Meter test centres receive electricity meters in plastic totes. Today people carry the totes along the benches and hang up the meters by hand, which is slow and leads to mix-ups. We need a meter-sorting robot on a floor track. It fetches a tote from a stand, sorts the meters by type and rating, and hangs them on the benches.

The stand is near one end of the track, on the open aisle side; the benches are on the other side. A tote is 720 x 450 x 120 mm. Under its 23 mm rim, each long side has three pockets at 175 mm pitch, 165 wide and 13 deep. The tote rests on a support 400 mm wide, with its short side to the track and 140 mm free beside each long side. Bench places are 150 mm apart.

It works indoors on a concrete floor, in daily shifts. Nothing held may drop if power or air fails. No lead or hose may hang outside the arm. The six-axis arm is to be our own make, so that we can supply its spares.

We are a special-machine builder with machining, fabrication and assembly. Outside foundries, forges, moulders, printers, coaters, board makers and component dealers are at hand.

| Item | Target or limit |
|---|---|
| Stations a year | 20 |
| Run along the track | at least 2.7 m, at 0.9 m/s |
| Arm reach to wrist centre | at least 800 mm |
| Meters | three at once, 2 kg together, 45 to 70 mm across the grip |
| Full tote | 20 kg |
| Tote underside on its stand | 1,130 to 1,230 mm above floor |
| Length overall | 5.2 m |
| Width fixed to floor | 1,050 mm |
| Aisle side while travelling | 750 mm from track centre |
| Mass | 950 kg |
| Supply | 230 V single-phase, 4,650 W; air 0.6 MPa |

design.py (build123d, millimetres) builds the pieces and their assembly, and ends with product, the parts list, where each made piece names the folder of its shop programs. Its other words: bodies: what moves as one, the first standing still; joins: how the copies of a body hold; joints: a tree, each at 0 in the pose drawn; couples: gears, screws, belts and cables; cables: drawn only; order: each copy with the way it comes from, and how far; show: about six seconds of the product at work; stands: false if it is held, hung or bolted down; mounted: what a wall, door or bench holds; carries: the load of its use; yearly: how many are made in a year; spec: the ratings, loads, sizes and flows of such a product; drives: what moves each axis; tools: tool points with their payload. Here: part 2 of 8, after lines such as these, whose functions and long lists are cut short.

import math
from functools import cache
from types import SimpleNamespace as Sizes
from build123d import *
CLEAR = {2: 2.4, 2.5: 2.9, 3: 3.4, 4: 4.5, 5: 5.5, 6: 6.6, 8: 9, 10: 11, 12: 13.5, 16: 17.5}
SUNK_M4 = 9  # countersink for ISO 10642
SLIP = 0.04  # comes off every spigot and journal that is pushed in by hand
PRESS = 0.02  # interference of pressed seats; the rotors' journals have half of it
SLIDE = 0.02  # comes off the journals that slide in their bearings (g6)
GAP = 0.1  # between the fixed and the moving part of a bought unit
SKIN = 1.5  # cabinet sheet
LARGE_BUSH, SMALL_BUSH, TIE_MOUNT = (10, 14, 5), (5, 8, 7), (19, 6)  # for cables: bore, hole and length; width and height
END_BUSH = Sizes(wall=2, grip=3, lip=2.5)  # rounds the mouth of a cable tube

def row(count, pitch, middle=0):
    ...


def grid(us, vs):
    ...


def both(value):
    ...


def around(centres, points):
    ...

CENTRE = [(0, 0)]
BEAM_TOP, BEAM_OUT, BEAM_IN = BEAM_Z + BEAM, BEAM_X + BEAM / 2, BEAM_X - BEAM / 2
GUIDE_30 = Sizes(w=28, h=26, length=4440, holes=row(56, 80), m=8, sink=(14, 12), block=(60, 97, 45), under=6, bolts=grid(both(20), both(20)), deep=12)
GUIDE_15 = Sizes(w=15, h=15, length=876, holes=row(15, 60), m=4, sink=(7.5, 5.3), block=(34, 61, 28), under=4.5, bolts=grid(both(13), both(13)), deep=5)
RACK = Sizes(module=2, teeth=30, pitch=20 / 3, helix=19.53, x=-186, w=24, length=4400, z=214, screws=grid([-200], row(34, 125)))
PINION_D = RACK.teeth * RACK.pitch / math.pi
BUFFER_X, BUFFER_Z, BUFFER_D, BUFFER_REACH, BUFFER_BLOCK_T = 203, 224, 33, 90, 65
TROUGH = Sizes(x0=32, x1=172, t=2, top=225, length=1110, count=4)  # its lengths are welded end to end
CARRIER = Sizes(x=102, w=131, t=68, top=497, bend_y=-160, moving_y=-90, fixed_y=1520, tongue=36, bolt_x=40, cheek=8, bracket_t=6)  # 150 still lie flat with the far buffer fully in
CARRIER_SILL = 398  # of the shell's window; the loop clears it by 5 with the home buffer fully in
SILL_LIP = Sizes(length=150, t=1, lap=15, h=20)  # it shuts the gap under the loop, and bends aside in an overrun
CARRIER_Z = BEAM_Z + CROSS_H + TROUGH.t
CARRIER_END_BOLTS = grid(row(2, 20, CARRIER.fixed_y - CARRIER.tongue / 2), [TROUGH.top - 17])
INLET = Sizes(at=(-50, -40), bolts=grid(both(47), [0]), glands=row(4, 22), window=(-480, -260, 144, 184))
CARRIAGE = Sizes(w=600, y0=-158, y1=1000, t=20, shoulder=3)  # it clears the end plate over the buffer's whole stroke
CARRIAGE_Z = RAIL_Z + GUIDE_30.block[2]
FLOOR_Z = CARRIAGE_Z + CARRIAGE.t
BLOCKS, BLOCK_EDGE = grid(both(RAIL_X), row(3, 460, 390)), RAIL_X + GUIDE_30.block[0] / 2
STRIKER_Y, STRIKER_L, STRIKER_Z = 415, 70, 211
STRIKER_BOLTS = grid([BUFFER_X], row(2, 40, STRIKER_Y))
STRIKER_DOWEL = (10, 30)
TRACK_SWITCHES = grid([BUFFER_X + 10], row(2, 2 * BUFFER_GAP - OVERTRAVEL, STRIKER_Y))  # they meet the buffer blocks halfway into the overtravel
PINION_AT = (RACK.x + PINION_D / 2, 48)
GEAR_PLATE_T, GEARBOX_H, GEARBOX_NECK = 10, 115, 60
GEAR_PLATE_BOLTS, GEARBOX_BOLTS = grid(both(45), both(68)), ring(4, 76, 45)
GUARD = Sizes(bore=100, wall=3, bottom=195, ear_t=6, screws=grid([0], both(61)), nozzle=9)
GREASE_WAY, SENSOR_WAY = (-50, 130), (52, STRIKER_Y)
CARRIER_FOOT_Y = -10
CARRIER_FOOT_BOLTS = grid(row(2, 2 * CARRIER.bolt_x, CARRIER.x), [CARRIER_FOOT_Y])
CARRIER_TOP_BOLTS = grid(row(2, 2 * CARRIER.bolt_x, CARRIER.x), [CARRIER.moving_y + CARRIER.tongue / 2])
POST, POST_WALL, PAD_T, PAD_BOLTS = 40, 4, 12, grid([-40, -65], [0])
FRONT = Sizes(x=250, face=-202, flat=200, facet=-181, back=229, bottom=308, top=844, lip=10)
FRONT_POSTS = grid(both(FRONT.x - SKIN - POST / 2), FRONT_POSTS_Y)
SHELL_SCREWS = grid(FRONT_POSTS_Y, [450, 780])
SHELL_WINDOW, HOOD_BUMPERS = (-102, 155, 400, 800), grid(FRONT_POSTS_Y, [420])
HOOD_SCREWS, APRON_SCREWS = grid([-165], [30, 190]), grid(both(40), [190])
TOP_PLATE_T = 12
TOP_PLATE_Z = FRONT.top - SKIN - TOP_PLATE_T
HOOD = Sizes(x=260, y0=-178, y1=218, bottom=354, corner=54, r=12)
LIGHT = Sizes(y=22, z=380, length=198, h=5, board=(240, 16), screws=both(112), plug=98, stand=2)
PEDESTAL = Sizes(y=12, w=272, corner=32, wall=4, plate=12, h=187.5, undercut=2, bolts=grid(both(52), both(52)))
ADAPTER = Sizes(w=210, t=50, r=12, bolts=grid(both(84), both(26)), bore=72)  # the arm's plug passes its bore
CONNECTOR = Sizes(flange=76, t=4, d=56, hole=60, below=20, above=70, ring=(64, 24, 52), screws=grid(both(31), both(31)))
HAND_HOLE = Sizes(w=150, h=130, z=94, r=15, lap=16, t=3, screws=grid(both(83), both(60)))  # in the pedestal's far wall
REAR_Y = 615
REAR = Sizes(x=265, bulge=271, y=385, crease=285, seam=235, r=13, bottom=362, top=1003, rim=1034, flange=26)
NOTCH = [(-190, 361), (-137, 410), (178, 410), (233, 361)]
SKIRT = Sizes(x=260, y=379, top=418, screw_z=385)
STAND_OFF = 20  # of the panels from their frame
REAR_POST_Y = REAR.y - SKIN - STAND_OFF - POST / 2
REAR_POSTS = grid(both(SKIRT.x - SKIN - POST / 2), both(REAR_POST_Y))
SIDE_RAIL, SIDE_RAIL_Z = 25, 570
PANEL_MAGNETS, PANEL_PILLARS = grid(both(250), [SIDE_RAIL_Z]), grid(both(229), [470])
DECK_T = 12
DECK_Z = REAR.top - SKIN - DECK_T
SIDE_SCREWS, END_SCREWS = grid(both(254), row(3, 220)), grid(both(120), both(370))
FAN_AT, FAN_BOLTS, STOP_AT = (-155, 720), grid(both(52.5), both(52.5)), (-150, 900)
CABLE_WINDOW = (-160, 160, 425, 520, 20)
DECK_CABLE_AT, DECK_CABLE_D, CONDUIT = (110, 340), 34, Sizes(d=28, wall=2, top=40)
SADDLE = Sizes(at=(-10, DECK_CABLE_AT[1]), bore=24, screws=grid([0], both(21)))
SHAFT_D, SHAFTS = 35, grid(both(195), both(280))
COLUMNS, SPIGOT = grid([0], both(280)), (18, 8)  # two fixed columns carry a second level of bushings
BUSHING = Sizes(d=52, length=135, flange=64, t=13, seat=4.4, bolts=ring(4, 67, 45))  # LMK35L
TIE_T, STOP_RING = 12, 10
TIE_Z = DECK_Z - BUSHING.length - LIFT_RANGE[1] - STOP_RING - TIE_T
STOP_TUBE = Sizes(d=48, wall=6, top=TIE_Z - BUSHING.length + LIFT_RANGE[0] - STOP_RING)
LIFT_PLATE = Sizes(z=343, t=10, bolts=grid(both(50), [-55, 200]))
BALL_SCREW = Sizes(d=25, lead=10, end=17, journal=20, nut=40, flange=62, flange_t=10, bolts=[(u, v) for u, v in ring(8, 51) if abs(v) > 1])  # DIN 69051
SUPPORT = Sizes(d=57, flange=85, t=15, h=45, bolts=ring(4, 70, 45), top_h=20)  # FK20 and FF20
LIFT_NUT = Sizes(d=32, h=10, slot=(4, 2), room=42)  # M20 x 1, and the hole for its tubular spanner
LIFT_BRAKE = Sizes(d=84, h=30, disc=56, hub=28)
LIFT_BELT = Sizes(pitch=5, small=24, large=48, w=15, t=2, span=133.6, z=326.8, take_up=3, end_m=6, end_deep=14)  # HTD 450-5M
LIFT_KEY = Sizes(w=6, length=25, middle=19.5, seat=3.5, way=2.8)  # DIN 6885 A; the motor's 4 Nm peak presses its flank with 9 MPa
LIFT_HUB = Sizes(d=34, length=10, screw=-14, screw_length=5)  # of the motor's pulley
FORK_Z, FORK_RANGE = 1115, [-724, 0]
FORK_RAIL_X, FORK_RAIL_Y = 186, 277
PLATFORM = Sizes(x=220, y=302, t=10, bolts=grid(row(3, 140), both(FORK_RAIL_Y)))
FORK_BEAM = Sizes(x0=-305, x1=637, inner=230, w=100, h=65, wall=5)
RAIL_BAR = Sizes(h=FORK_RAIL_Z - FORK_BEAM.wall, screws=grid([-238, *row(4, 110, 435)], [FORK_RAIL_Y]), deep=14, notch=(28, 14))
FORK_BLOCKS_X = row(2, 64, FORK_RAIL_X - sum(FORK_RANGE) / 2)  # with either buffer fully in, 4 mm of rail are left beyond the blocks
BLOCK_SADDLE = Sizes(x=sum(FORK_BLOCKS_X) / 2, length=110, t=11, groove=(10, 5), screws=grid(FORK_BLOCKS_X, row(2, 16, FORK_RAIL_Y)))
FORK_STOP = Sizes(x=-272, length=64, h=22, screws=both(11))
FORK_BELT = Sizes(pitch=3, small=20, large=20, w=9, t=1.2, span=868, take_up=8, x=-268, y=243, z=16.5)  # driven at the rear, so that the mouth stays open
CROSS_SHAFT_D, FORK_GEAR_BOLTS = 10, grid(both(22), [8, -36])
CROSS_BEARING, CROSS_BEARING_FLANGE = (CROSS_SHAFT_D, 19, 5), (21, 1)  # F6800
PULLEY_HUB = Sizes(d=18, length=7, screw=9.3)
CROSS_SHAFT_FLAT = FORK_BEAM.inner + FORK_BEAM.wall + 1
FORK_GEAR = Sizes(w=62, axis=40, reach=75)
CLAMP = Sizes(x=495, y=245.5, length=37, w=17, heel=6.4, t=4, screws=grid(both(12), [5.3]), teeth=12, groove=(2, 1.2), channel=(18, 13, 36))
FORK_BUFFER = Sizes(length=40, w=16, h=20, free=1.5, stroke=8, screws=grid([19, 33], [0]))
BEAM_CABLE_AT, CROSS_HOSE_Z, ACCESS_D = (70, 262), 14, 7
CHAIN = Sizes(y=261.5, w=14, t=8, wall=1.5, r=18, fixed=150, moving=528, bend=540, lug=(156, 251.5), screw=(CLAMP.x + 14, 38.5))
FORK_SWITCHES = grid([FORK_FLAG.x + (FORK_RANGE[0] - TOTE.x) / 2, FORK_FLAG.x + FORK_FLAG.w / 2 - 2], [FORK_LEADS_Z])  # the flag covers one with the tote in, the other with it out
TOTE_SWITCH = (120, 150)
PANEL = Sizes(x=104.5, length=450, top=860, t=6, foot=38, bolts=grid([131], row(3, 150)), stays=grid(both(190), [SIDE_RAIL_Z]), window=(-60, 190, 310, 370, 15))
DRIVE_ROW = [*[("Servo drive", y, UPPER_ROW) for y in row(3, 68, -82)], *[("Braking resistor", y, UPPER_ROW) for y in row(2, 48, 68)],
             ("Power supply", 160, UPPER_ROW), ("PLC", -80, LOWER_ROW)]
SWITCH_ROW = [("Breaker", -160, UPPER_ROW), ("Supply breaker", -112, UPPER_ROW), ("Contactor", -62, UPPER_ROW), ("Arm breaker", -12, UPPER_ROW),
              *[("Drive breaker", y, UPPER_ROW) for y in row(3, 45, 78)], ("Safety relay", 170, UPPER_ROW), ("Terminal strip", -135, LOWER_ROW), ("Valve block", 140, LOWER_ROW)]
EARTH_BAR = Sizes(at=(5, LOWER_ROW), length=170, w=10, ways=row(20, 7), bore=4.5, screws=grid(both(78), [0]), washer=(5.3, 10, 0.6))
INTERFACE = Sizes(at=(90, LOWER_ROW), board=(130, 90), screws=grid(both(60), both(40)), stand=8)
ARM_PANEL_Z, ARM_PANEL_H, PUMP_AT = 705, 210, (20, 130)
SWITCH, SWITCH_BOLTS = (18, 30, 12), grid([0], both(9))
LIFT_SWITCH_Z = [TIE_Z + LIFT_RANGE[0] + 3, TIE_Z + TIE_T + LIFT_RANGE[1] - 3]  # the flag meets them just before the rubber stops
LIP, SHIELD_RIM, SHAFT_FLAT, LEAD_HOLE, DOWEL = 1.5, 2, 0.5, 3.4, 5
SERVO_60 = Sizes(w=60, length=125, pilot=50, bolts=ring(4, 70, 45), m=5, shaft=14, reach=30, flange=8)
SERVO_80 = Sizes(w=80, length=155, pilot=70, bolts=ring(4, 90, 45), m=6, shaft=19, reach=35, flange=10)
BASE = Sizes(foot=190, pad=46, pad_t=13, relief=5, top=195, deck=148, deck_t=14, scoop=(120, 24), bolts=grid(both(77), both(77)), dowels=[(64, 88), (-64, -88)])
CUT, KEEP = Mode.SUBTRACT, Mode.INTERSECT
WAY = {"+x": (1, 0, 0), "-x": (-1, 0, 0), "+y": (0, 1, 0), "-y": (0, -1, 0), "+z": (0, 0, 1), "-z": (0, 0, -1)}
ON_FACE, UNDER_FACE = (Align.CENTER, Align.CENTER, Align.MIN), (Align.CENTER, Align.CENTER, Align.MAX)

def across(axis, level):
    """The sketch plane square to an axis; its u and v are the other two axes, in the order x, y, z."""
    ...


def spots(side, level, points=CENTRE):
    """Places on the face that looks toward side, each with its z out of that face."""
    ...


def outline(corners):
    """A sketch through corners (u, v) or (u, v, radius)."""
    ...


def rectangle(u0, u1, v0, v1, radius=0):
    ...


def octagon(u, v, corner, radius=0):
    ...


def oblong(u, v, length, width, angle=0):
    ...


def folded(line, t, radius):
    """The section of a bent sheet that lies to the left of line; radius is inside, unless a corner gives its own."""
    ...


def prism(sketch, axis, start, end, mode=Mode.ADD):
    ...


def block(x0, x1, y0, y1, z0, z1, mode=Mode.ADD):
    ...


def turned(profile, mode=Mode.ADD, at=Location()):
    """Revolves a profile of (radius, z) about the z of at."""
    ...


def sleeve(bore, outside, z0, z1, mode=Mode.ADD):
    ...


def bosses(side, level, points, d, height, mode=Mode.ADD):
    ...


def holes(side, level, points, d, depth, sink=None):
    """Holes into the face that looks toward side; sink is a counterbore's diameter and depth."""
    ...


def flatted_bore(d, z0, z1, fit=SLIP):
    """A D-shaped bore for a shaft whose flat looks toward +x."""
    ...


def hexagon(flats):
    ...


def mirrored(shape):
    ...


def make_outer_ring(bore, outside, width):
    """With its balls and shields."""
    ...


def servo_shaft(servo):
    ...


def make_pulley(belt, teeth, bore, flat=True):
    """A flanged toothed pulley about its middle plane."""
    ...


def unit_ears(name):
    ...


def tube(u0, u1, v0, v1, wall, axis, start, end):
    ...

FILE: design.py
def make_pinion():
    m, pressure = RACK.module, math.radians(21.1)
    base_r = PINION_D / 2 * math.cos(pressure)

    def half_angle(r):
        roll = math.acos(min(base_r / r, 1))
        return (RACK.pitch / 2 - 0.1) / PINION_D + math.tan(pressure) - pressure - math.tan(roll) + roll

    def on_flank(r, k, side):
        angle = math.tau * k / RACK.teeth + side * half_angle(r)
        return r * math.cos(angle), r * math.sin(angle)

    radii = [PINION_D / 2 + m * share for share in (-1.25, -0.6, 0, 0.5, 1)]
    with BuildSketch() as toothed:
        with BuildLine():
            for k in range(RACK.teeth):
                up, down = Spline(*[on_flank(r, k, -1) for r in radii]), Spline(*[on_flank(r, k, 1) for r in radii[::-1]])
                Line(up @ 1, down @ 0)
                Line(down @ 1, on_flank(radii[0], k + 1, -1))
        make_face()
    twist = -math.degrees(RACK.w * math.tan(math.radians(RACK.helix)) / (PINION_D / 2))
    with BuildPart() as pinion:
        add(Solid.extrude_linear_with_rotation(toothed.face(), (0, 0, 0), (0, 0, RACK.w), twist))
        sleeve(0, 22 + SLIP, 0, RACK.w, CUT)
        block(0, 13.8, *both(3.02), 0, RACK.w, CUT)
    return pinion.part


def make_cable_carrier():
    """A closed carrier, drawn stiff: it rolls off along the trough."""
    r = (CARRIER.top - CARRIER_Z) / 2

    def run(inset, beyond):
        low, high, end = CARRIER_Z + inset, CARRIER.top - inset, CARRIER.bend_y - r + inset
        return folded([(CARRIER.moving_y + beyond, high), (end, high), (end, low), (CARRIER.fixed_y + beyond, low)], CARRIER.t - 2 * inset, r - CARRIER.t + inset - 0.5)

    with BuildPart() as carrier:
        prism(run(0, 0), "x", *both(CARRIER.w / 2))
        chamfer([e for f in carrier.faces().filter_by(Axis.X) for e in f.edges() if abs(e.length - CARRIER.t) > 0.01], 3)
        prism(run(6, 1), "x", *both(CARRIER.w / 2 - 9), CUT)
        y, z = CARRIER.moving_y, CARRIER.top - CARRIER.t
        block(*both(CARRIER.w / 2), y, y + CARRIER.tongue, z, z + 4)
        holes("+z", z + 4, grid(both(CARRIER.bolt_x), [y + CARRIER.tongue / 2]), CLEAR[6], 4)
    return carrier.part


def make_carrier_end():
    """The fixed end's bracket straddles the trough's wall."""
    ends, face = (CARRIER.fixed_y - CARRIER.tongue, CARRIER.fixed_y), TROUGH.x0 - CARRIER.cheek
    with BuildPart() as end:
        block(face, CARRIER.x - CARRIER.w / 2 - GAP / 2, *ends, CARRIER_Z + 10, TROUGH.top + 6)
        block(TROUGH.x0, TROUGH.x0 + TROUGH.t, *ends, CARRIER_Z, TROUGH.top, CUT)
        holes("-x", face, CARRIER_END_BOLTS, 6, 2 * CARRIER.cheek)
    return end.part


def make_inlet_box():
    with BuildPart() as inlet:
        prism(rectangle(-55, 55, 12, 110, 5), "z", 0, 58)
        block(-55, 55, -10, 18, 0, 4)
        holes("+z", 4, INLET.bolts, CLEAR[5], 4)
        bosses("-y", 12, grid(INLET.glands, [34]), 17, 12)
        bosses("+y", 110, grid(row(4, 25), [30]), 23, 16)
    return inlet.part


# ---------------------------------------------------------------- carriage and travel drive
def pad_bolts(posts):
    return [(x + math.copysign(1, x) * u, y + v) for x, y in posts for u, v in PAD_BOLTS]


def in_rear(points):
    return around([(0, REAR_Y)], points)


def panel_bolts():
    return in_rear([(s * x, y) for s in both(1) for x, y in PANEL.bolts])


def carriage_outline():
    return rectangle(*both(CARRIAGE.w / 2), CARRIAGE.y0, CARRIAGE.y1, 10)


def make_carriage_plate():
    """All six blocks lie on one milled face, and the near three are pushed against its shoulder."""
    t = CARRIAGE.t
    with BuildPart() as plate:
        prism(carriage_outline(), "z", -CARRIAGE.shoulder, t)
        block(-CARRIAGE.w / 2, BLOCK_EDGE, CARRIAGE.y0, CARRIAGE.y1, -CARRIAGE.shoulder, 0, CUT)
        holes("+z", t, [PINION_AT], GUARD.bore, t)
        holes("+z", t, [GREASE_WAY, SENSOR_WAY], LARGE_BUSH[1], t)
        holes("+z", t, around(BLOCKS, GUIDE_30.bolts), CLEAR[8], t)
        holes("+z", t, pad_bolts(FRONT_POSTS + in_rear(REAR_POSTS)) + in_rear(LIFT_PLATE.bolts) + around([PINION_AT], GEAR_PLATE_BOLTS) + STRIKER_BOLTS, 8, t)
        holes("+z", t, panel_bolts() + CARRIER_FOOT_BOLTS, 6, t)
        holes("+z", t, around([PUMP_AT], unit_ears("Grease pump")), 4, 10)
        holes("-z", 0, around([PINION_AT], GUARD.screws), 4, 10)
        holes("-z", 0, around(TRACK_SWITCHES, SWITCH_BOLTS), 3, 8)
        holes("+z", t, in_rear(COLUMNS), SPIGOT[0], t)
        holes("+z", t, [(BUFFER_X, STRIKER_Y)], STRIKER_DOWEL[0], t)
    return plate.part


def make_pinion_guard():
    """A cup under the carriage, open where beam and rack pass; it holds the grease hose to the teeth."""
    r, nozzle = GUARD.bore / 2 + GUARD.wall, [(0, RACK.z + RACK.w / 2)]
    with BuildPart() as guard:
        sleeve(0, 2 * r, GUARD.bottom, CARRIAGE_Z)
        prism(oblong(0, 0, 2 * GUARD.screws[0][1] + 16, 16, 90), "z", CARRIAGE_Z - GUARD.ear_t, CARRIAGE_Z)
        sleeve(0, GUARD.bore, GUARD.bottom + GUARD.wall, CARRIAGE_Z, CUT)
        for x, z in ((4 - BEAM_IN, BEAM_TOP + 4), (RACK.x + 6, RACK.z + RACK.w + 4)):
            block(-2 * r, x - PINION_AT[0], *both(2 * r), 0, z, CUT)
        bosses("-x", GUARD.bore / 2 + 1, nozzle, 10, GUARD.nozzle)
        holes("+x", r, nozzle, 4.2, r)
        holes("+z", CARRIAGE_Z, GUARD.screws, CLEAR[4], GUARD.ear_t)
    return guard.part


def make_striker():
    high = CARRIAGE_Z - STRIKER_Z
    with BuildPart() as striker:
        Box(30, STRIKER_L, high, align=UNDER_FACE)
        holes("+z", 0, around([(-BUFFER_X, -STRIKER_Y)], STRIKER_BOLTS), CLEAR[8], high)
        holes("+z", 0, CENTRE, STRIKER_DOWEL[0], high)
    return striker.part


def make_gearbox_plate():
    with BuildPart() as plate:
        prism(rectangle(-62, 62, -84, 84, 8), "z", 0, GEAR_PLATE_T)
        holes("+z", GEAR_PLATE_T, CENTRE, GEARBOX_NECK + 0.4, GEAR_PLATE_T)
        holes("+z", GEAR_PLATE_T, GEARBOX_BOLTS, CLEAR[6], GEAR_PLATE_T)
        for x, y in GEAR_PLATE_BOLTS:  # the slots set the mesh
            prism(oblong(x, y, 15, CLEAR[8]), "z", 0, GEAR_PLATE_T, CUT)
    return plate.part


def pinion_drop():
    return RACK.z - FLOOR_Z - GEAR_PLATE_T


def make_track_gearbox():
    neck_end = pinion_drop() + RACK.w + 10
    with BuildPart() as case:
        turned([(0, neck_end), (GEARBOX_NECK / 2, neck_end), (GEARBOX_NECK / 2, 0), (45, 0), (45, 22), (40, 24), (40, 80), (0, 80)])
        prism(rectangle(-43, 43, -43, 43, 5), "z", 80, GEARBOX_H)
        sleeve(0, 30 + GAP, neck_end, 30, CUT)
        sleeve(0, 62 + GAP, 30 - GAP, 62 + GAP, CUT)
        holes("+z", GEARBOX_H, CENTRE, 36 + GAP, GEARBOX_H - 62, (SERVO_80.pilot, 4))
        holes("+z", GEARBOX_H, SERVO_80.bolts, SERVO_80.m, 14)
        holes("-z", 0, GEARBOX_BOLTS, 6, 14)
    return case.part


def make_track_gearbox_output():
    end = pinion_drop()
    with BuildPart() as carrier:
        turned([(0, end + 0.5), (11, end + 0.5), (11, end + RACK.w), (15, end + RACK.w), (15, 30), (31, 30), (31, 62), (0, 62)])
        block(8, 13.5, -3, 3, end + 2, end + RACK.w - 2)  # key
        holes("-z", end + 0.5, CENTRE, 8, 20)
    return carrier.part


def make_track_gearbox_input():
    with BuildPart() as sun:
        sleeve(0, 36, 62.5, GEARBOX_H - 6)
        flatted_bore(SERVO_80.shaft, GEARBOX_H - SERVO_80.reach - 1, GEARBOX_H, -PRESS)
    return sun.part


def make_carrier_bracket():
    high, web, t = CARRIER.top - CARRIER.t - FLOOR_Z, CARRIER_FOOT_Y - 36, CARRIER.bracket_t
    with BuildPart() as bracket:
        prism(folded([(CARRIER.moving_y, high - t), (web, high - t), (web, 0), (CARRIER_FOOT_Y + 16, 0)], t, t), "x", *row(2, 120, CARRIER.x))
        holes("+z", high, CARRIER_TOP_BOLTS, 6, t)
        holes("+z", t, CARRIER_FOOT_BOLTS, CLEAR[6], t)
    return bracket.part


def make_post_pad():
    with BuildPart() as pad:
        prism(rectangle(-80, POST / 2 - 0.5, -26, 26, 4), "z", 0, PAD_T)
        holes("+z", PAD_T, PAD_BOLTS + CENTRE, CLEAR[8], PAD_T)
    return pad.part


# ---------------------------------------------------------------- front cabinet and pedestal
def make_front_post():
    with BuildPart() as post:
        tube(*row(2, POST), *row(2, POST), POST_WALL, "z", FLOOR_Z + PAD_T, TOP_PLATE_Z)
        holes("+x", POST / 2, grid([0], sorted({z for y, z in SHELL_SCREWS})), 4, POST_WALL)
        for side, level in (("+y", POST / 2), ("-y", -POST / 2)):
            holes(side, level, grid([0], row(2, 110, ARM_PANEL_Z)), 4, POST_WALL)
    return post.part


def make_frame_plate():
    with BuildPart() as plate:
        prism(rectangle(*both(FRONT.x - SKIN - 0.5), -172, 212, 6), "z", 0, TOP_PLATE_T)
        holes("+z", TOP_PLATE_T, CENTRE, CONNECTOR.hole, TOP_PLATE_T)
        holes("+z", TOP_PLATE_T, CARRIER_TOP_BOLTS, 15, TOP_PLATE_T)  # for the driver
        holes("+z", TOP_PLATE_T, around([(0, PEDESTAL.y)], PEDESTAL.bolts), 12, TOP_PLATE_T)
        holes("+z", TOP_PLATE_T, HOOD_SCREWS + APRON_SCREWS, 4, TOP_PLATE_T)
    return plate.part


def make_front_shell():
    half = [(FRONT.flat, FRONT.face), (FRONT.x, FRONT.facet), (FRONT.x, FRONT.back)]
    with BuildPart() as shell:
        prism(folded([(-x, y) for x, y in half[::-1]] + half, SKIN, SKIN), "z", FRONT.bottom, FRONT.top - FRONT.lip - 0.5)
        prism(rectangle(*row(2, CARRIER.w + 4, CARRIER.x), CARRIER_SILL, CARRIER.top + 1, 1), "y", FRONT.face, FRONT.face + SKIN, CUT)
        prism(rectangle(*SHELL_WINDOW, 15), "x", *both(FRONT.x), CUT)  # service windows under the hood
        holes("+x", FRONT.x, SHELL_SCREWS, CLEAR[5], 2 * FRONT.x)
        holes("+x", FRONT.x, grid([LIGHT.y + u for u in LIGHT.screws], [LIGHT.z]), CLEAR[3], SKIN)
        holes("+x", FRONT.x, [(LIGHT.y + LIGHT.plug, LIGHT.z)], 13, SKIN)
    return shell.part


def make_sill_lip():
    with BuildPart() as lip:
        block(*both(SILL_LIP.length / 2), 0, SILL_LIP.t, -SILL_LIP.lap, SILL_LIP.h)
    return lip.part


def pedestal_foot():
    """Half the width and the corner of the slot that the pedestal stands in."""
    return PEDESTAL.w / 2 - PEDESTAL.wall + 0.5, PEDESTAL.corner - 1.5


def make_hood():
    """It slides on from the front, under the pedestal's walls."""
    w, c = pedestal_foot()
    top, low, lip = FRONT.top, HOOD.bottom + HOOD.corner, FRONT.lip
    edge = folded([(12, 0), (0, 0), (0, -lip)], SKIN, SKIN)
    facet = Vector(FRONT.x - FRONT.flat, FRONT.facet - FRONT.face)
    with BuildPart() as half:
        prism(folded([(HOOD.x, HOOD.bottom), (HOOD.x, top), (0, top)], SKIN, HOOD.r), "y", HOOD.y0 + 4, HOOD.y1)
        prism(outline([(HOOD.y0, top), (HOOD.y0, low), (HOOD.y0 + HOOD.corner, HOOD.bottom, 14), (HOOD.y1 - HOOD.corner, HOOD.bottom, 14),
                       (HOOD.y1, low, 14), (HOOD.y1, top)]), "x", 0, HOOD.x, KEEP)
        prism(outline([(0, FRONT.face + 4), (FRONT.flat - 0.8, FRONT.face + 4), (FRONT.x - 3, FRONT.facet + 3.1), (FRONT.x - 3, HOOD.y0 + 5), (0, HOOD.y0 + 5)]), "z", top - SKIN, top)
        prism(folded([(HOOD.x - lip + 0.5, HOOD.y0), (HOOD.x, HOOD.y0), (HOOD.x, HOOD.y0 + 12)], SKIN, SKIN), "z", low, top - HOOD.r - 3)
        corner = Pos(FRONT.flat, FRONT.face, top)
        extrude(corner * (across("x", -1.5) * edge), FRONT.flat - 1.5, dir=WAY["-x"])
        edge = folded([(6, 0), (0, 0), (0, -lip)], SKIN, SKIN)
        extrude(corner * Rot(0, 0, math.degrees(math.atan2(facet.Y, facet.X))) * (across("x", 1.5) * edge), facet.length - 6, dir=facet)
    with BuildPart() as hood:
        add(half.part)
        mirror(about=Plane.YZ)
        prism(rectangle(*row(2, LIGHT.length + 0.2, LIGHT.y), *row(2, LIGHT.h + 0.2, LIGHT.z)), "x", HOOD.x - SKIN, HOOD.x, CUT)
        prism(outline(around([(0, PEDESTAL.y)], [(-w, HOOD.y1), (-w, c - w), (c - w, -w), (w - c, -w), (w, c - w), (w, HOOD.y1)])), "z", top - SKIN, top, CUT)
        holes("+z", top, HOOD_SCREWS, CLEAR[5], SKIN)
    return hood.part


def make_hood_apron():
    w, c = pedestal_foot()
    side = [(w - c, PEDESTAL.y + w), (w - 3, PEDESTAL.y + w - c + 3), (w - 0.3, PEDESTAL.y + w - c + 3), (w - 0.3, HOOD.y1)]
    with BuildPart() as apron:  # it fills the hood's slot behind the pedestal
        prism(outline(side + [(-x, y) for x, y in side[::-1]]), "z", -SKIN, 0)
        holes("+z", 0, APRON_SCREWS, CLEAR[5], SKIN)
    return apron.part


def make_hood_bumper():
    with BuildPart() as bumper:
        turned([(0, 0), (8, 0), (8, 8, 5), (0, 8)])
    return bumper.part


def make_light_lens():
    with BuildPart() as lens:
        block(-4.5, 0.5, *both(LIGHT.length / 2), *both(LIGHT.h / 2))
    return lens.part


def make_pedestal_wall():
    w, c = PEDESTAL.w / 2, PEDESTAL.corner
    with BuildPart() as wall:
        prism(folded([(c / 2 - w, c / 2 - w), (c - w, -w), (w - c, -w), (w, c - w), (w, w - c), (w - c / 2, w - c / 2)], PEDESTAL.wall, PEDESTAL.wall),
              "z", PEDESTAL.undercut, PEDESTAL.h)
    return wall.part


def hand_hole(grow=0):
    return rectangle(*row(2, HAND_HOLE.w + 2 * grow), *row(2, HAND_HOLE.h + 2 * grow), HAND_HOLE.r)


def make_pedestal_hatch_wall():
    """A hand goes in here to turn the ring of the arm's plug."""
    face = PEDESTAL.w / 2
    with BuildPart() as wall:
        add(make_pedestal_wall())
        prism(Pos(0, HAND_HOLE.z) * hand_hole(), "x", face - PEDESTAL.wall, face, CUT)
        holes("+x", face, around([(0, HAND_HOLE.z)], HAND_HOLE.screws), 4, PEDESTAL.wall)
    return wall.part


def make_pedestal_cover():
    """It insulates, and so needs no earth lead."""
    with BuildPart() as cover:
        prism(hand_hole(HAND_HOLE.lap), "z", 0, HAND_HOLE.t)
        holes("+z", HAND_HOLE.t, HAND_HOLE.screws, CLEAR[4], HAND_HOLE.t)
    return cover.part


def pedestal_inside():
    w = PEDESTAL.w / 2 - PEDESTAL.wall
    return octagon(w, w, PEDESTAL.corner - 1.5, 6)


def make_pedestal_floor():
    with BuildPart() as floor:
        prism(pedestal_inside(), "z", 0, PEDESTAL.plate)
        holes("+z", PEDESTAL.plate, [(0, -PEDESTAL.y)], CONNECTOR.hole, PEDESTAL.plate)
        holes("+z", PEDESTAL.plate, around([(0, -PEDESTAL.y)], CONNECTOR.screws), 4, PEDESTAL.plate)
        holes("+z", PEDESTAL.plate, PEDESTAL.bolts, CLEAR[12], PEDESTAL.plate)
    return floor.part


def make_pedestal_top():
    with BuildPart() as top:
        prism(pedestal_inside(), "z", 0, PEDESTAL.plate)
        prism(rectangle(-66, 66, -66, 66, 8), "z", 0, PEDESTAL.plate, CUT)
        holes("+z", PEDESTAL.plate, ADAPTER.bolts, 10, PEDESTAL.plate)
    return top.part


def adapter_outline():
    return rectangle(*both(ADAPTER.w / 2), *both(ADAPTER.w / 2 + 3), ADAPTER.r)


def make_adapter():
    arm = [(0, -PEDESTAL.y)]
    with BuildPart() as adapter:
        prism(adapter_outline(), "z", 0, ADAPTER.t)
        holes("+z", ADAPTER.t, arm, ADAPTER.bore, ADAPTER.t)
        holes("+z", ADAPTER.t, ADAPTER.bolts, CLEAR[10], ADAPTER.t, (18, 12))
        holes("+z", ADAPTER.t, around(arm, BASE.bolts), 10, 24)
        holes("+z", ADAPTER.t, around(arm, BASE.dowels), 6, 10)
    return adapter.part


def make_arm_connector():
    """The socket on the pedestal's floor, and in it the plug that hangs from the arm's foot; drawn as one"""
    size = CONNECTOR
    with BuildPart() as connector:
        prism(rectangle(*row(2, size.flange), *row(2, size.flange), 6), "z", 0, size.t)
        sleeve(0, size.d, -size.below, size.above)
        sleeve(0, *size.ring)  # bayonet ring
        holes("+z", size.t, size.screws, CLEAR[4], size.t)
    return connector.part


# ---------------------------------------------------------------- rear cabinet
def make_rear_post():
    with BuildPart() as post:
        tube(*row(2, POST), *row(2, POST), POST_WALL, "z", FLOOR_Z + PAD_T, DECK_Z - PAD_T)
        holes("+x", POST / 2, [(0, SKIRT.screw_z)], 4, POST_WALL)
        for side, level in (("+y", POST / 2), ("-y", -POST / 2)):
            holes(side, level, around([(-REAR_POSTS[0][0], 0)], PANEL_PILLARS[:1]), 3, POST_WALL)
        holes("-x", -POST / 2, around(grid([0], LIFT_SWITCH_Z), SWITCH_BOLTS), 3, POST_WALL)
    return post.part


def make_side_rail():
    with BuildPart() as rail:
        tube(*row(2, SIDE_RAIL), *row(2, SIDE_RAIL), 2, "y", *both(REAR_POST_Y - POST / 2))
        holes("-z", -SIDE_RAIL / 2, CENTRE, CLEAR[4], 2)  # vent
        holes("+x", SIDE_RAIL / 2, [(y, 0) for y, z in PANEL.stays], CLEAR[6], SIDE_RAIL)
    return rail.part


def make_skirt():
    with BuildPart() as skirt:
        prism(folded([(0.25, -SKIRT.y), (SKIRT.x, -SKIRT.y), (SKIRT.x, SKIRT.y), (0.25, SKIRT.y)], SKIN, REAR.r), "z", FLOOR_Z + 1, SKIRT.top)
        holes("+x", SKIRT.x, grid(both(REAR_POST_Y), [SKIRT.screw_z]), CLEAR[5], SKIN)
    return skirt.part


def cabinet_side(start):
    return [(start, -REAR.y), (REAR.x, -REAR.y), (REAR.bulge, -REAR.crease), (REAR.bulge, REAR.crease), (REAR.x, REAR.y), (start, REAR.y)]


@cache
def make_near_side_panel():
    with BuildPart() as panel:
        prism(folded(cabinet_side(REAR.seam), SKIN, REAR.r), "z", REAR.bottom, REAR.top - 4)
        prism(folded([(REAR.bulge, REAR.top - 10), (REAR.bulge, REAR.top), (REAR.bulge - REAR.flange, REAR.top)], SKIN, SKIN), "y", *both(REAR.crease - 4))
        prism(outline(NOTCH), "x", REAR.bulge - SKIN, REAR.bulge, CUT)
        holes("+z", REAR.top, SIDE_SCREWS[:3], CLEAR[5], SKIN)
    return panel.part


def make_far_side_panel():
    return mirrored(make_near_side_panel())


def end_panel():
    prism(folded([(REAR.y, REAR.bottom), (REAR.y, REAR.top), (REAR.y - REAR.flange, REAR.top)], SKIN, SKIN), "x", *both(REAR.seam - 0.5))
    holes("+z", REAR.top, END_SCREWS[::2], CLEAR[5], SKIN)
    holes("+y", REAR.y, PANEL_PILLARS, CLEAR[4], SKIN)
    for rise in row(9, 12):  # the outer fan draws air in over the drives, and the inner one blows it on over the arm's controller
        prism(oblong(FAN_AT[0], FAN_AT[1] + rise, 2 * math.sqrt(56**2 - rise**2), 7), "y", REAR.y - SKIN, REAR.y, CUT)
    holes("+y", REAR.y, around([FAN_AT], FAN_BOLTS), CLEAR[4], SKIN)


def cable_window(grow=0):
    x0, x1, z0, z1, r = CABLE_WINDOW
    return rectangle(x0 - grow, x1 + grow, z0 - grow, z1 + grow, r + grow)


def make_inner_end_panel():
    with BuildPart() as panel:
        end_panel()
        prism(cable_window(), "y", REAR.y - SKIN, REAR.y, CUT)
    return panel.part


def make_edge_guard():
    with BuildPart() as guard:
        prism(cable_window(5), "y", REAR.y - 2 * SKIN, REAR.y + SKIN)
        prism(cable_window(6), "y", REAR.y - SKIN, REAR.y, CUT)
        prism(cable_window(), "y", REAR.y - SKIN, REAR.y)
        prism(cable_window(-2), "y", REAR.y - 2 * SKIN, REAR.y + SKIN, CUT)
    return guard.part


def make_outer_end_panel():
    with BuildPart() as panel:
        end_panel()
        holes("+y", REAR.y, [STOP_AT], 22.4, SKIN)
    return panel.part


def make_panel_magnet():
    with BuildPart() as magnet:
        Cylinder(8, STAND_OFF, align=ON_FACE)
    return magnet.part


def make_top_sheet():
    side = [(x, y, REAR.r + SKIN) for x, y in cabinet_side(0)[1:-1]]
    with BuildPart() as sheet:
        prism(outline(side + [(-x, -y, r) for x, y, r in side]), "z", 0, SKIN)
        holes("+z", SKIN, SHAFTS, SHAFT_D + 10, SKIN)
        holes("+z", SKIN, [DECK_CABLE_AT], DECK_CABLE_D, SKIN)
        holes("+z", SKIN, SIDE_SCREWS + END_SCREWS, CLEAR[4], SKIN)
    return sheet.part


def make_top_rim():
    with BuildPart() as rim:
        prism(folded(cabinet_side(0), SKIN, REAR.r), "z", 0, REAR.rim - REAR.top - SKIN)
    return rim.part


def make_grommet(bore, hole):
    with BuildPart() as grommet:
        sleeve(bore, hole + 5, -1.4, SKIN + 3)
        sleeve(hole, hole + 6, 0, SKIN, CUT)
    return grommet.part


def make_fan():
    with BuildPart() as fan:
        prism(rectangle(-60, 60, -60, 60, 6), "z", 0, 25)
        sleeve(44, 116, 0, 25, CUT)
        with PolarLocations(39, 7):
            with Locations(Pos(0, 0, 12.5) * Rot(35, 0, 0)):
                Box(38, 24, 1.5)
        holes("-z", 0, FAN_BOLTS, 4, 25)
    return fan.part


def make_stop_button():
    with BuildPart() as button:
        turned([(0, -45), (10, -45), (10, -14), (11, -14), (11, 0), (15, 0), (15, 8), (10, 8), (10, 18), (20, 18), (20, 32, 8), (0, 32)])
    return button.part


def make_stop_nut():
    with BuildPart() as nut:
        prism(hexagon(27), "z", 0, 6)
        Hole(11)
    return nut.part


# ---------------------------------------------------------------- electrical panels
def row_screws(units):
    return [(y + u, z + v) for name, y, z in units for u, v in unit_ears(name)]


def standing_panel(side, units):
    """It stands between the lift and a door; the window is for the lift's belt."""
    back = PANEL.x - PANEL.t
    line = [(back, PANEL.top), (back, FLOOR_Z), (PANEL.x + PANEL.foot, FLOOR_Z)]
    prism(folded([(side * x, z) for x, z in line[::side]], PANEL.t, 1.5 * PANEL.t), "y", *both(PANEL.length / 2))
    prism(rectangle(*PANEL.window), "x", *both(PANEL.x), CUT)
    holes("+z", FLOOR_Z + PANEL.t, [(side * x, y) for x, y in PANEL.bolts], CLEAR[6], PANEL.t)
    holes("+x", PANEL.x, row_screws(units), 4, 2 * PANEL.x)
    holes("+x", PANEL.x, PANEL.stays, 5, 2 * PANEL.x)

def make_drive_panel():
    with BuildPart() as panel:
        standing_panel(-1, DRIVE_ROW)
        holes("-x", -PANEL.x, around([INTERFACE.at], INTERFACE.screws), 3, PANEL.t)
    return panel.part


def make_switch_panel():
    with BuildPart() as panel:
        standing_panel(1, SWITCH_ROW)
        holes("+x", PANEL.x, around([EARTH_BAR.at], EARTH_BAR.screws), 5, PANEL.t)
    return panel.part


def make_earth_bar():
    """Each conductor has its own tunnel and clamping screw; the screws are drawn as part of it"""
    size, ways = EARTH_BAR, grid(EARTH_BAR.ways, [0])
    with BuildPart() as bar:
        Box(size.length, size.w, size.w, align=ON_FACE)
        holes("+y", size.w / 2, grid(size.ways, [size.w / 2]), size.bore, size.w)
        bosses("+z", size.w, ways, 6, 3)
        with Locations(spots("+z", size.w + 3, ways)):
            Box(1, size.w, 1.2, align=UNDER_FACE, mode=CUT)
        holes("+z", size.w, size.screws, CLEAR[5], size.w)
    return bar.part


def make_toothed_washer():
    bore, outside, t = EARTH_BAR.washer
    with BuildPart() as washer:
        sleeve(bore, outside, 0, t)
        with PolarLocations(outside / 2, 10):
            Box(2.4, 1, t, align=ON_FACE, mode=CUT)
    return washer.part


def arm_panel_screws():
    return grid(both(FRONT_POSTS[0][0]), row(2, 110))


def make_arm_panel():
    with BuildPart() as panel:
        prism(rectangle(*both(FRONT.x - 10), *both(ARM_PANEL_H / 2), 4), "z", 0, PANEL.t)
        holes("+z", PANEL.t, arm_panel_screws(), CLEAR[5], PANEL.t)
        holes("+z", PANEL.t, unit_ears("Arm drive"), 4, PANEL.t)
        for u in both(186):  # air ways
            prism(oblong(u, 0, 170, 26, 90), "z", 0, PANEL.t, CUT)
    return panel.part


# ---------------------------------------------------------------- lift
def make_deck():
    with BuildPart() as deck:
        prism(rectangle(*both(REAR.x - 3), *both(REAR.y - 5), 14), "z", 0, DECK_T)
        for s in both(1):
            prism(rectangle(-130, 130, s * 90, s * 240, 30), "z", 0, DECK_T, CUT)
        holes("+z", DECK_T, SHAFTS, SHAFT_D + 4, DECK_T)
        holes("+z", DECK_T, [DECK_CABLE_AT], DECK_CABLE_D, DECK_T)
        holes("+z", DECK_T, pad_bolts(REAR_POSTS) + around(SHAFTS, BUSHING.bolts), 8, DECK_T)
        holes("+z", DECK_T, SUPPORT.bolts, 6, DECK_T)
        holes("+z", DECK_T, COLUMNS, SPIGOT[0], DECK_T)
        holes("+z", DECK_T, SIDE_SCREWS + END_SCREWS + around([SADDLE.at], SADDLE.screws), 4, DECK_T)
    return deck.part


def make_ball_bushing():
    with BuildPart() as bushing:
        prism(rectangle(*both(BUSHING.flange / 2), *both(BUSHING.flange / 2), 8), "z", -BUSHING.t, 0)
        Cylinder(BUSHING.d / 2, BUSHING.length, align=UNDER_FACE)
        holes("+z", 0, CENTRE, SHAFT_D + SLIP, BUSHING.length)
        holes("-z", -BUSHING.t, BUSHING.bolts, CLEAR[8], BUSHING.t, (14, BUSHING.t - BUSHING.seat))
    return bushing.part


def spigoted_shaft(length):
    """Its shoulders lie at z = 0 and length."""
    r, spigot, reach = SHAFT_D / 2, (SPIGOT[0] - SLIP) / 2, SPIGOT[1]
    end = [(0, reach), (spigot - 1, reach), (spigot, reach - 1), (spigot, 0), (r - 1, 0), (r, -1)]
    turned([(u, -v) for u, v in end] + [(u, length + v) for u, v in end[::-1]])


def make_lift_shaft():
    length = FORK_Z - PLATFORM.t - TIE_Z - TIE_T
    with BuildPart() as shaft:
        spigoted_shaft(length)
        holes("+z", length + SPIGOT[1], CENTRE, 12, 30)
        holes("-z", -SPIGOT[1], CENTRE, 12, 30)
    return shaft.part


def make_lift_column():
    """It stands in the carriage plate; the deck holds its top, 1 mm clear of the shoulder."""
    with BuildPart() as column:
        spigoted_shaft(DECK_Z - FLOOR_Z - 1)
    return column.part


def make_lift_stop_tube():
    """It stands round a column and carries the rubber ring that the column's bushing lands on at the bottom of the lift."""
    with BuildPart() as stop:
        sleeve(STOP_TUBE.d - 2 * STOP_TUBE.wall, STOP_TUBE.d, 0, STOP_TUBE.top - FLOOR_Z)
    return stop.part


def make_lift_conduit():
    """It rides with the lift, and takes the fork's lines through the deck."""
    with BuildPart() as conduit:
        sleeve(CONDUIT.d - 2 * CONDUIT.wall, CONDUIT.d, TIE_Z - END_BUSH.grip - 1, FORK_Z - CONDUIT.top)
    return conduit.part


def make_cable_saddle():
    r = SADDLE.bore / 2
    with BuildPart() as saddle:
        block(-8, 8, *both(r + 15), 0, 4)
        prism(outline([(-r - 3, 0), (r + 3, 0), (r + 3, 2 * r + 3, r), (-r - 3, 2 * r + 3, r)]), "x", -8, 8)
        prism(outline([(-r, 0), (r, 0), (r, 2 * r, r - 3), (-r, 2 * r, r - 3)]), "x", -8, 8, CUT)
        holes("+z", 4, SADDLE.screws, CLEAR[4], 4)
    return saddle.part


def make_tie_plate():
    x, y = SHAFTS[0]
    quarter = [(85, 0, 60), (45, y - 45, 20), (x + 22, y - 26, 15), (x + 22, y + 34, 15)]
    half = quarter + [(-u, v, r) for u, v, r in quarter[:0:-1]]
    with BuildPart() as plate:
        prism(outline(half + [(-u, -v, r) for u, v, r in half]), "z", 0, TIE_T)
        prism(rectangle(x - 14, REAR_POSTS[0][0] - POST / 2 - SWITCH[2] - 2, y, REAR_POST_Y + 10, 3), "z", 0, TIE_T)  # flag for the limit switches
        prism(oblong(DECK_CABLE_AT[0], DECK_CABLE_AT[1] - 20, 92, 52, 90), "z", 0, TIE_T)
        holes("+z", TIE_T, [DECK_CABLE_AT], CONDUIT.d + GAP, TIE_T)
        holes("+z", TIE_T, SHAFTS, SPIGOT[0], TIE_T)
        holes("+z", TIE_T, COLUMNS, SHAFT_D + 4, TIE_T)
        holes("+z", TIE_T, around(COLUMNS, BUSHING.bolts), 8, TIE_T)
        holes("+z", TIE_T, CENTRE, BALL_SCREW.nut + 0.5, TIE_T)
        holes("+z", TIE_T, BALL_SCREW.bolts, 6, TIE_T)
    return plate.part


def lift_motor_at():
    return [(0, LIFT_BELT.span)]


def make_lift_plate():
    t = LIFT_PLATE.t
    with BuildPart() as plate:
        prism(rectangle(-65, 65, -70, 215, 10), "z", 0, t)
        holes("+z", t, CENTRE, LIFT_NUT.room, t)
        holes("+z", t, SUPPORT.bolts, 6, t)
        for x, y in around(lift_motor_at(), SERVO_80.bolts):  # the slots tension the belt
            prism(oblong(x, y, 7.2 + LIFT_BELT.take_up, 7.2, 90), "z", 0, t, CUT)
        prism(oblong(*lift_motor_at()[0], SERVO_80.pilot + 0.4 + LIFT_BELT.take_up, SERVO_80.pilot + 0.4, 90), "z", 0, t, CUT)
        holes("+z", t, LIFT_PLATE.bolts, CLEAR[8], t)
    return plate.part


def make_lift_spacer():
    with BuildPart() as spacer:
        sleeve(10, 22, 0, LIFT_PLATE.z - FLOOR_Z)
    return spacer.part


def make_support_housing(high):
    with BuildPart() as housing:
        prism(octagon(34, 34, 6), "z", 0, SUPPORT.t)
        Cylinder(SUPPORT.d / 2, high, align=ON_FACE)
        holes("+z", high, CENTRE, 29 + GAP, high)
        holes("+z", SUPPORT.t, SUPPORT.bolts, CLEAR[6], SUPPORT.t)
    return housing.part


def lift_pulley_face():
    return LIFT_BELT.z - LIFT_BELT.w / 2 - 1.3


def make_ball_screw():
    """From the floor up."""
    low, bearing, brake = lift_pulley_face() + 0.3, LIFT_PLATE.z + LIFT_PLATE.t, DECK_Z - LIFT_BRAKE.h
    shoulder, top = 2 * LIFT_BELT.z - lift_pulley_face(), brake - SUPPORT.top_h
    r, journal, end = BALL_SCREW.d / 2, BALL_SCREW.journal / 2, BALL_SCREW.end / 2
    with BuildPart() as screw:
        turned([(0, low), (end, low), (end, shoulder), (journal, shoulder), (journal, bearing + SUPPORT.h), (r, bearing + SUPPORT.h),
                (r, top), (journal, top), (journal, brake + 2), (end, brake + 2), (end, DECK_Z - 3), (0, DECK_Z - 3)])
        for z0, z1 in ((low, shoulder), (brake + 2, DECK_Z)):
            block(end - SHAFT_FLAT, r, -r, r, z0, z1, CUT)
        holes("-z", low, CENTRE, LIFT_BELT.end_m, LIFT_BELT.end_deep)
    return screw.part


def make_lift_lock_nut():
    """It clamps the bearing pair's inner rings against the screw's shoulder, which preloads them."""
    wide, deep = LIFT_NUT.slot
    with BuildPart() as nut:
        sleeve(BALL_SCREW.journal, LIFT_NUT.d, 1, LIFT_NUT.h)
        with PolarLocations(LIFT_NUT.d / 2, 4):
            Box(2 * deep, wide, LIFT_NUT.h, align=ON_FACE, mode=CUT)
        sleeve(BALL_SCREW.journal, LIFT_NUT.d - 2 * deep - 1, 0, 1)
    return nut.part


def make_lift_key():
    floor = SERVO_80.shaft / 2 - LIFT_KEY.seat
    with BuildPart() as key:
        prism(oblong(0, LIFT_KEY.middle, LIFT_KEY.length, LIFT_KEY.w, 90), "x", floor, floor + LIFT_KEY.w)
    return key.part


def make_lift_servo_rotor():
    with BuildPart() as rotor:
        servo_shaft(SERVO_80)
        add(make_lift_key(), mode=CUT)
        holes("+z", SERVO_80.reach, CENTRE, LIFT_BELT.end_m, LIFT_BELT.end_deep)
    return rotor.part


def lift_set_screws():
    """One bears on the key and one on the shaft, a quarter turn from it."""
    top, at = SERVO_80.shaft / 2 + LIFT_HUB.screw_length, [(0, LIFT_HUB.screw)]
    return spots("+x", top + LIFT_KEY.w - LIFT_KEY.seat, at) + spots("+y", top, at)


def make_lift_motor_pulley():
    side = lift_pulley_face() - LIFT_BELT.z
    with BuildPart() as pulley:
        add(make_pulley(LIFT_BELT, LIFT_BELT.small, SERVO_80.shaft, flat=False))
        sleeve(SERVO_80.shaft, LIFT_HUB.d, side - LIFT_HUB.length, side)
        block(0, SERVO_80.shaft / 2 + LIFT_KEY.way, *both(LIFT_KEY.w / 2), *both(SERVO_80.reach), CUT)
        for way in ("+x", "+y"):
            holes(way, LIFT_HUB.d / 2, [(0, LIFT_HUB.screw)], 4, LIFT_HUB.d / 2)
    return pulley.part


def make_lift_brake():
    """It holds the screw itself, should the belt break."""
    with BuildPart() as brake:
        sleeve(LIFT_BRAKE.hub + 1, LIFT_BRAKE.d, -LIFT_BRAKE.h, 0)
        sleeve(0, LIFT_BRAKE.disc + 1, -22 - GAP, -16 + GAP, CUT)
        holes("+z", 0, SUPPORT.bolts, CLEAR[6], LIFT_BRAKE.h)
    return brake.part


def make_lift_brake_disc():
    with BuildPart() as disc:
        sleeve(0, LIFT_BRAKE.disc, -22, -16)
        sleeve(0, LIFT_BRAKE.hub, 2 - LIFT_BRAKE.h, -8)
        flatted_bore(BALL_SCREW.end, -LIFT_BRAKE.h, 0)
    return disc.part


def make_ball_nut():
    with BuildPart() as nut:
        sleeve(BALL_SCREW.d + GAP, BALL_SCREW.flange, -BALL_SCREW.flange_t, 0)
        sleeve(BALL_SCREW.d + GAP, BALL_SCREW.nut, 0, 60)
        holes("+z", 0, BALL_SCREW.bolts, CLEAR[6], BALL_SCREW.flange_t)
    return nut.part


def make_platform():
    t = PLATFORM.t
    with BuildPart() as platform:
        prism(rectangle(*both(PLATFORM.x), *both(PLATFORM.y), 12), "z", -t, 0)
        prism(rectangle(-150, 150, -160, 110, 30), "z", -t, 0, CUT)
        holes("+z", 0, SHAFTS, SPIGOT[0], t)
        holes("+z", 0, both_arms([CHAIN.lug]), CLEAR[3], t)
        holes("+z", 0, PLATFORM.bolts, CLEAR[6], t)
        holes("+z", 0, [BEAM_CABLE_AT], LARGE_BUSH[1] + 6, t)
        holes("+z", 0, around([TOTE_SWITCH], SWITCH_BOLTS), 3, t)
    return platform.part


# ---------------------------------------------------------------- fork: the far arm is drawn, the near one is its mirror image
def fork_buffers():
    """Where the belt tongue meets a rubber buffer, and the way that each lies from there."""
    return [(CLAMP.x + end + way * (CLAMP.length / 2 + FORK_BUFFER.free), way) for end, way in zip(FORK_RANGE, (-1, 1))]


def fork_buffer_screws():
    return [(x + way * u, CLAMP.y) for x, way in fork_buffers() for u, v in FORK_BUFFER.screws]


def tongue_slot(side=1):
    """It runs on past the buffers' stroke, and opens into the guide's slot."""
    return rectangle(*[x + way * (FORK_BUFFER.stroke + 2) for x, way in fork_buffers()], side * (CLAMP.y - CLAMP.w / 2 - 1.5), side * (FORK_RAIL_Y - 12), 5)


def guide_slot(side=1):
    """The rail lies in it, and the blocks stand up through it."""
    return rectangle(*row(2, GUIDE_15.length + 2, FORK_RAIL_X), *row(2, GUIDE_15.block[0] + 4, side * FORK_RAIL_Y), 5)


def idler_slot():
    """The idler is drawn along it to tension the belt."""
    return oblong(FORK_BELT.x + FORK_BELT.span, FORK_BELT.z, CLEAR[5] + FORK_BELT.take_up, CLEAR[5])


def rail_bar_bolts():
    return [p for p in PLATFORM.bolts if p[1] > 0] + RAIL_BAR.screws


def fork_beam():
    size = FORK_BEAM
    prism(rectangle(size.inner, size.inner + size.w, 0, size.h, 3), "x", size.x0, size.x1)
    prism(rectangle(size.inner + size.wall, size.inner + size.w - size.wall, size.wall, size.h - size.wall), "x", size.x0, size.x1, CUT)
    holes("+z", size.h, grid([FORK_STOP.x + u for u in FORK_STOP.screws], [FORK_RAIL_Y]), 4, size.wall)
    for slot in (tongue_slot(), guide_slot()):
        prism(slot, "z", size.h - size.wall, size.h, CUT)
    holes("-z", 0, [p for p in SHAFTS if p[1] > 0], 25, size.wall)
    holes("+z", size.h, fork_buffer_screws(), CLEAR[4], size.wall)
    with Locations(spots("+z", size.h, fork_buffer_screws())):
        Cone(CLEAR[4] / 2, SUNK_M4 / 2, (SUNK_M4 - CLEAR[4]) / 2, align=UNDER_FACE, mode=CUT)
    holes("-z", 0, around([(CLAMP.x, CLAMP.y)], CLAMP.screws), ACCESS_D, size.wall)  # for the driver
    holes("-y", size.inner, [CHAIN.screw], ACCESS_D, size.wall)
    holes("-z", 0, [CHAIN.lug], CLEAR[3], size.wall)
    holes("-z", 0, [BEAM_CABLE_AT], LARGE_BUSH[1], size.wall)
    holes("-z", 0, rail_bar_bolts(), CLEAR[6], size.wall)
    holes("-y", size.inner, [(FORK_BELT.x, FORK_BELT.z)], CROSS_BEARING[1] - PRESS, size.wall)
    holes("-y", size.inner, [(BEAM_CABLE_AT[0], CROSS_HOSE_Z)], LARGE_BUSH[1], size.wall)
    prism(idler_slot(), "y", size.inner, size.inner + size.wall, CUT)


def make_far_fork_beam():
    outside = FORK_BEAM.inner + FORK_BEAM.w
    with BuildPart() as beam:
        fork_beam()
        holes("+y", outside, [(FORK_BELT.x, FORK_BELT.z)], 13, FORK_BEAM.wall)
        holes("+y", outside, [(FORK_BELT.x - u, FORK_BELT.z - v) for u, v in FORK_GEAR_BOLTS], 5, FORK_BEAM.wall)
        holes("+y", outside, around(FORK_SWITCHES, [(v, u) for u, v in SWITCH_BOLTS]), 3, FORK_BEAM.wall)
    return beam.part


def make_near_fork_beam():
    with BuildPart() as beam:
        fork_beam()
    return mirrored(beam.part)


def make_rail_bar():
    """It stands on the beam's floor, takes the platform's screws and bridges those of the lift shafts; the rail lies on its milled top."""
    size, (wide, high) = RAIL_BAR, RAIL_BAR.notch
    with BuildPart() as bar:
        block(*row(2, GUIDE_15.length, FORK_RAIL_X), *both(GUIDE_15.w / 2), 0, size.h)
        for x in both(SHAFTS[0][0]):
            block(*row(2, wide, x), *both(GUIDE_15.w), 0, high, CUT)
        holes("+z", size.h, [(FORK_RAIL_X + u, 0) for u in GUIDE_15.holes], GUIDE_15.m, size.deep)
        holes("-z", 0, [(x, 0) for x, y in rail_bar_bolts()], 6, size.deep)
    return bar.part


def saddle_outline():
    return rectangle(*row(2, BLOCK_SADDLE.length, BLOCK_SADDLE.x), *both(GUIDE_15.block[0] / 2), 2)


def saddle_bolts():
    return around(grid(FORK_BLOCKS_X, [0]), GUIDE_15.bolts)


def saddle_grooves():
    return sorted({x for x, y in saddle_bolts()})


def make_block_saddle():
    """It ties a rail's two blocks together and carries the stage bar; the blocks' screws lie in its grooves."""
    t, (wide, deep) = BLOCK_SADDLE.t, BLOCK_SADDLE.groove
    with BuildPart() as saddle:
        prism(saddle_outline(), "z", 0, t)
        for x in saddle_grooves():
            block(*row(2, wide, x), *both(GUIDE_15.block[0]), t - deep, t, CUT)
        holes("+z", t, saddle_bolts(), CLEAR[4], t)
        holes("+z", t, around([(0, -FORK_RAIL_Y)], BLOCK_SADDLE.screws), 4, t)
    return saddle.part


def make_beam_cap():
    """Its springy fins grip the tube."""
    w, h, wall = FORK_BEAM.w / 2, FORK_BEAM.h / 2, FORK_BEAM.wall
    with BuildPart() as cap:
        prism(rectangle(-w, w, -h, h, 3), "z", 0, 2)
        block(*both(w - wall + PRESS), *both(h - wall + PRESS), -8, 0)
        block(*both(w - wall - 2), *both(h - wall - 2), -8, 0, CUT)
    return cap.part


def make_fork_stop():
    """The rear block meets it in an overrun, as the tongue meets its buffer."""
    half = FORK_STOP.length / 2
    with BuildSketch() as side:
        with BuildLine():
            hump = ThreePointArc((-half, 0), (0, FORK_STOP.h), (half, 0))
            Line(hump @ 1, hump @ 0)
        make_face()
    with BuildPart() as stop:
        prism(side.face(), "y", -9, 9)
        holes("+z", FORK_STOP.h, grid(FORK_STOP.screws, [0]), CLEAR[4], FORK_STOP.h, (8, FORK_STOP.h - 4))
    return stop.part


def make_fork_buffer():
    """It hangs under the beam's top wall; the tongue meets its face x = 0."""
    with BuildPart() as buffer:
        block(0, FORK_BUFFER.length, *both(FORK_BUFFER.w / 2), -FORK_BUFFER.h, 0)
        holes("+z", 0, FORK_BUFFER.screws, 4, 8)
    return buffer.part


def cross_shaft_ends():
    return -FORK_BELT.y - FORK_BELT.w / 2 - PULLEY_HUB.length - 2.5, FORK_BEAM.inner + FORK_BEAM.w + 35


def make_cross_shaft():
    """It slides through bearings and pulleys, whose hubs then keep it in place."""
    (near, far), r = cross_shaft_ends(), CROSS_SHAFT_D / 2
    with BuildPart() as shaft:
        bosses("+y", near, CENTRE, CROSS_SHAFT_D - SLIDE, far - near)
        chamfer(shaft.edges().filter_by(GeomType.CIRCLE), 0.3)
        for s in both(1):
            block(r - SHAFT_FLAT, 2 * r, s * CROSS_SHAFT_FLAT, s * far, -r, r, CUT)
    return shaft.part


def make_flanged_outer_ring():
    d, t = CROSS_BEARING_FLANGE
    with BuildPart() as outer:
        add(make_outer_ring(*CROSS_BEARING))
        sleeve(CROSS_BEARING[1], d, 0, t)
    return outer.part


def make_fork_pulley():
    """Its nose stops on the bearing's inner ring, and a set screw in its hub bears on the shaft's flat."""
    side, nose = FORK_BELT.w / 2 + 1.3, FORK_BEAM.inner + CROSS_BEARING[2] - CROSS_BEARING_FLANGE[1] - FORK_BELT.y
    with BuildPart() as pulley:
        add(make_pulley(FORK_BELT, FORK_BELT.large, CROSS_SHAFT_D, flat=False))
        sleeve(0, 12.5, nose, side)
        sleeve(0, PULLEY_HUB.d, side, side + PULLEY_HUB.length)
        holes("+x", PULLEY_HUB.d, [(0, PULLEY_HUB.screw)], 4, PULLEY_HUB.d)
        Hole(CROSS_SHAFT_D / 2)
    return pulley.part


def make_idler_stud():
    reach = FORK_BELT.y - FORK_BEAM.inner - FORK_BEAM.wall
    with BuildPart() as stud:
        sleeve(5, 14, 0, 2 * reach)
        sleeve(10, 15, reach - FORK_BELT.w / 2 - 1.4, reach + FORK_BELT.w / 2 + 1.4, CUT)
    return stud.part


def make_fork_gearbox():
    """The origin is where the cross shaft leaves the far beam."""
    half, axis = FORK_GEAR.w / 2, [(FORK_GEAR.axis, 0)]
    with BuildPart() as case:
        prism(rectangle(-half, half, -44, half, 4), "y", 0, 8)
        prism(rectangle(-half, half, -half, half, 4), "y", 8, FORK_GEAR.axis + half)
        prism(rectangle(*row(2, SERVO_60.w, FORK_GEAR.axis), *row(2, SERVO_60.w), 4), "x", -FORK_GEAR.reach, 4 - half)
        holes("-y", 0, CENTRE, 24 + GAP, 60 + GAP)
        holes("-x", -FORK_GEAR.reach, axis, 24 + GAP, FORK_GEAR.reach - 30, (SERVO_60.pilot, 4))
        holes("-x", -30, axis, 6 + GAP, 20)
        holes("-x", -FORK_GEAR.reach, around(axis, SERVO_60.bolts), SERVO_60.m, 12)
        holes("+y", FORK_GEAR.axis + half, FORK_GEAR_BOLTS, CLEAR[5], FORK_GEAR.axis + half, (9, FORK_GEAR.axis + half - 8))
    return case.part


def make_fork_gearbox_output():
    with BuildPart() as hollow_shaft:
        sleeve(0, 24, 0.5, 60)
        flatted_bore(CROSS_SHAFT_D, 0, 38, -SLIDE - PRESS)
    return hollow_shaft.part
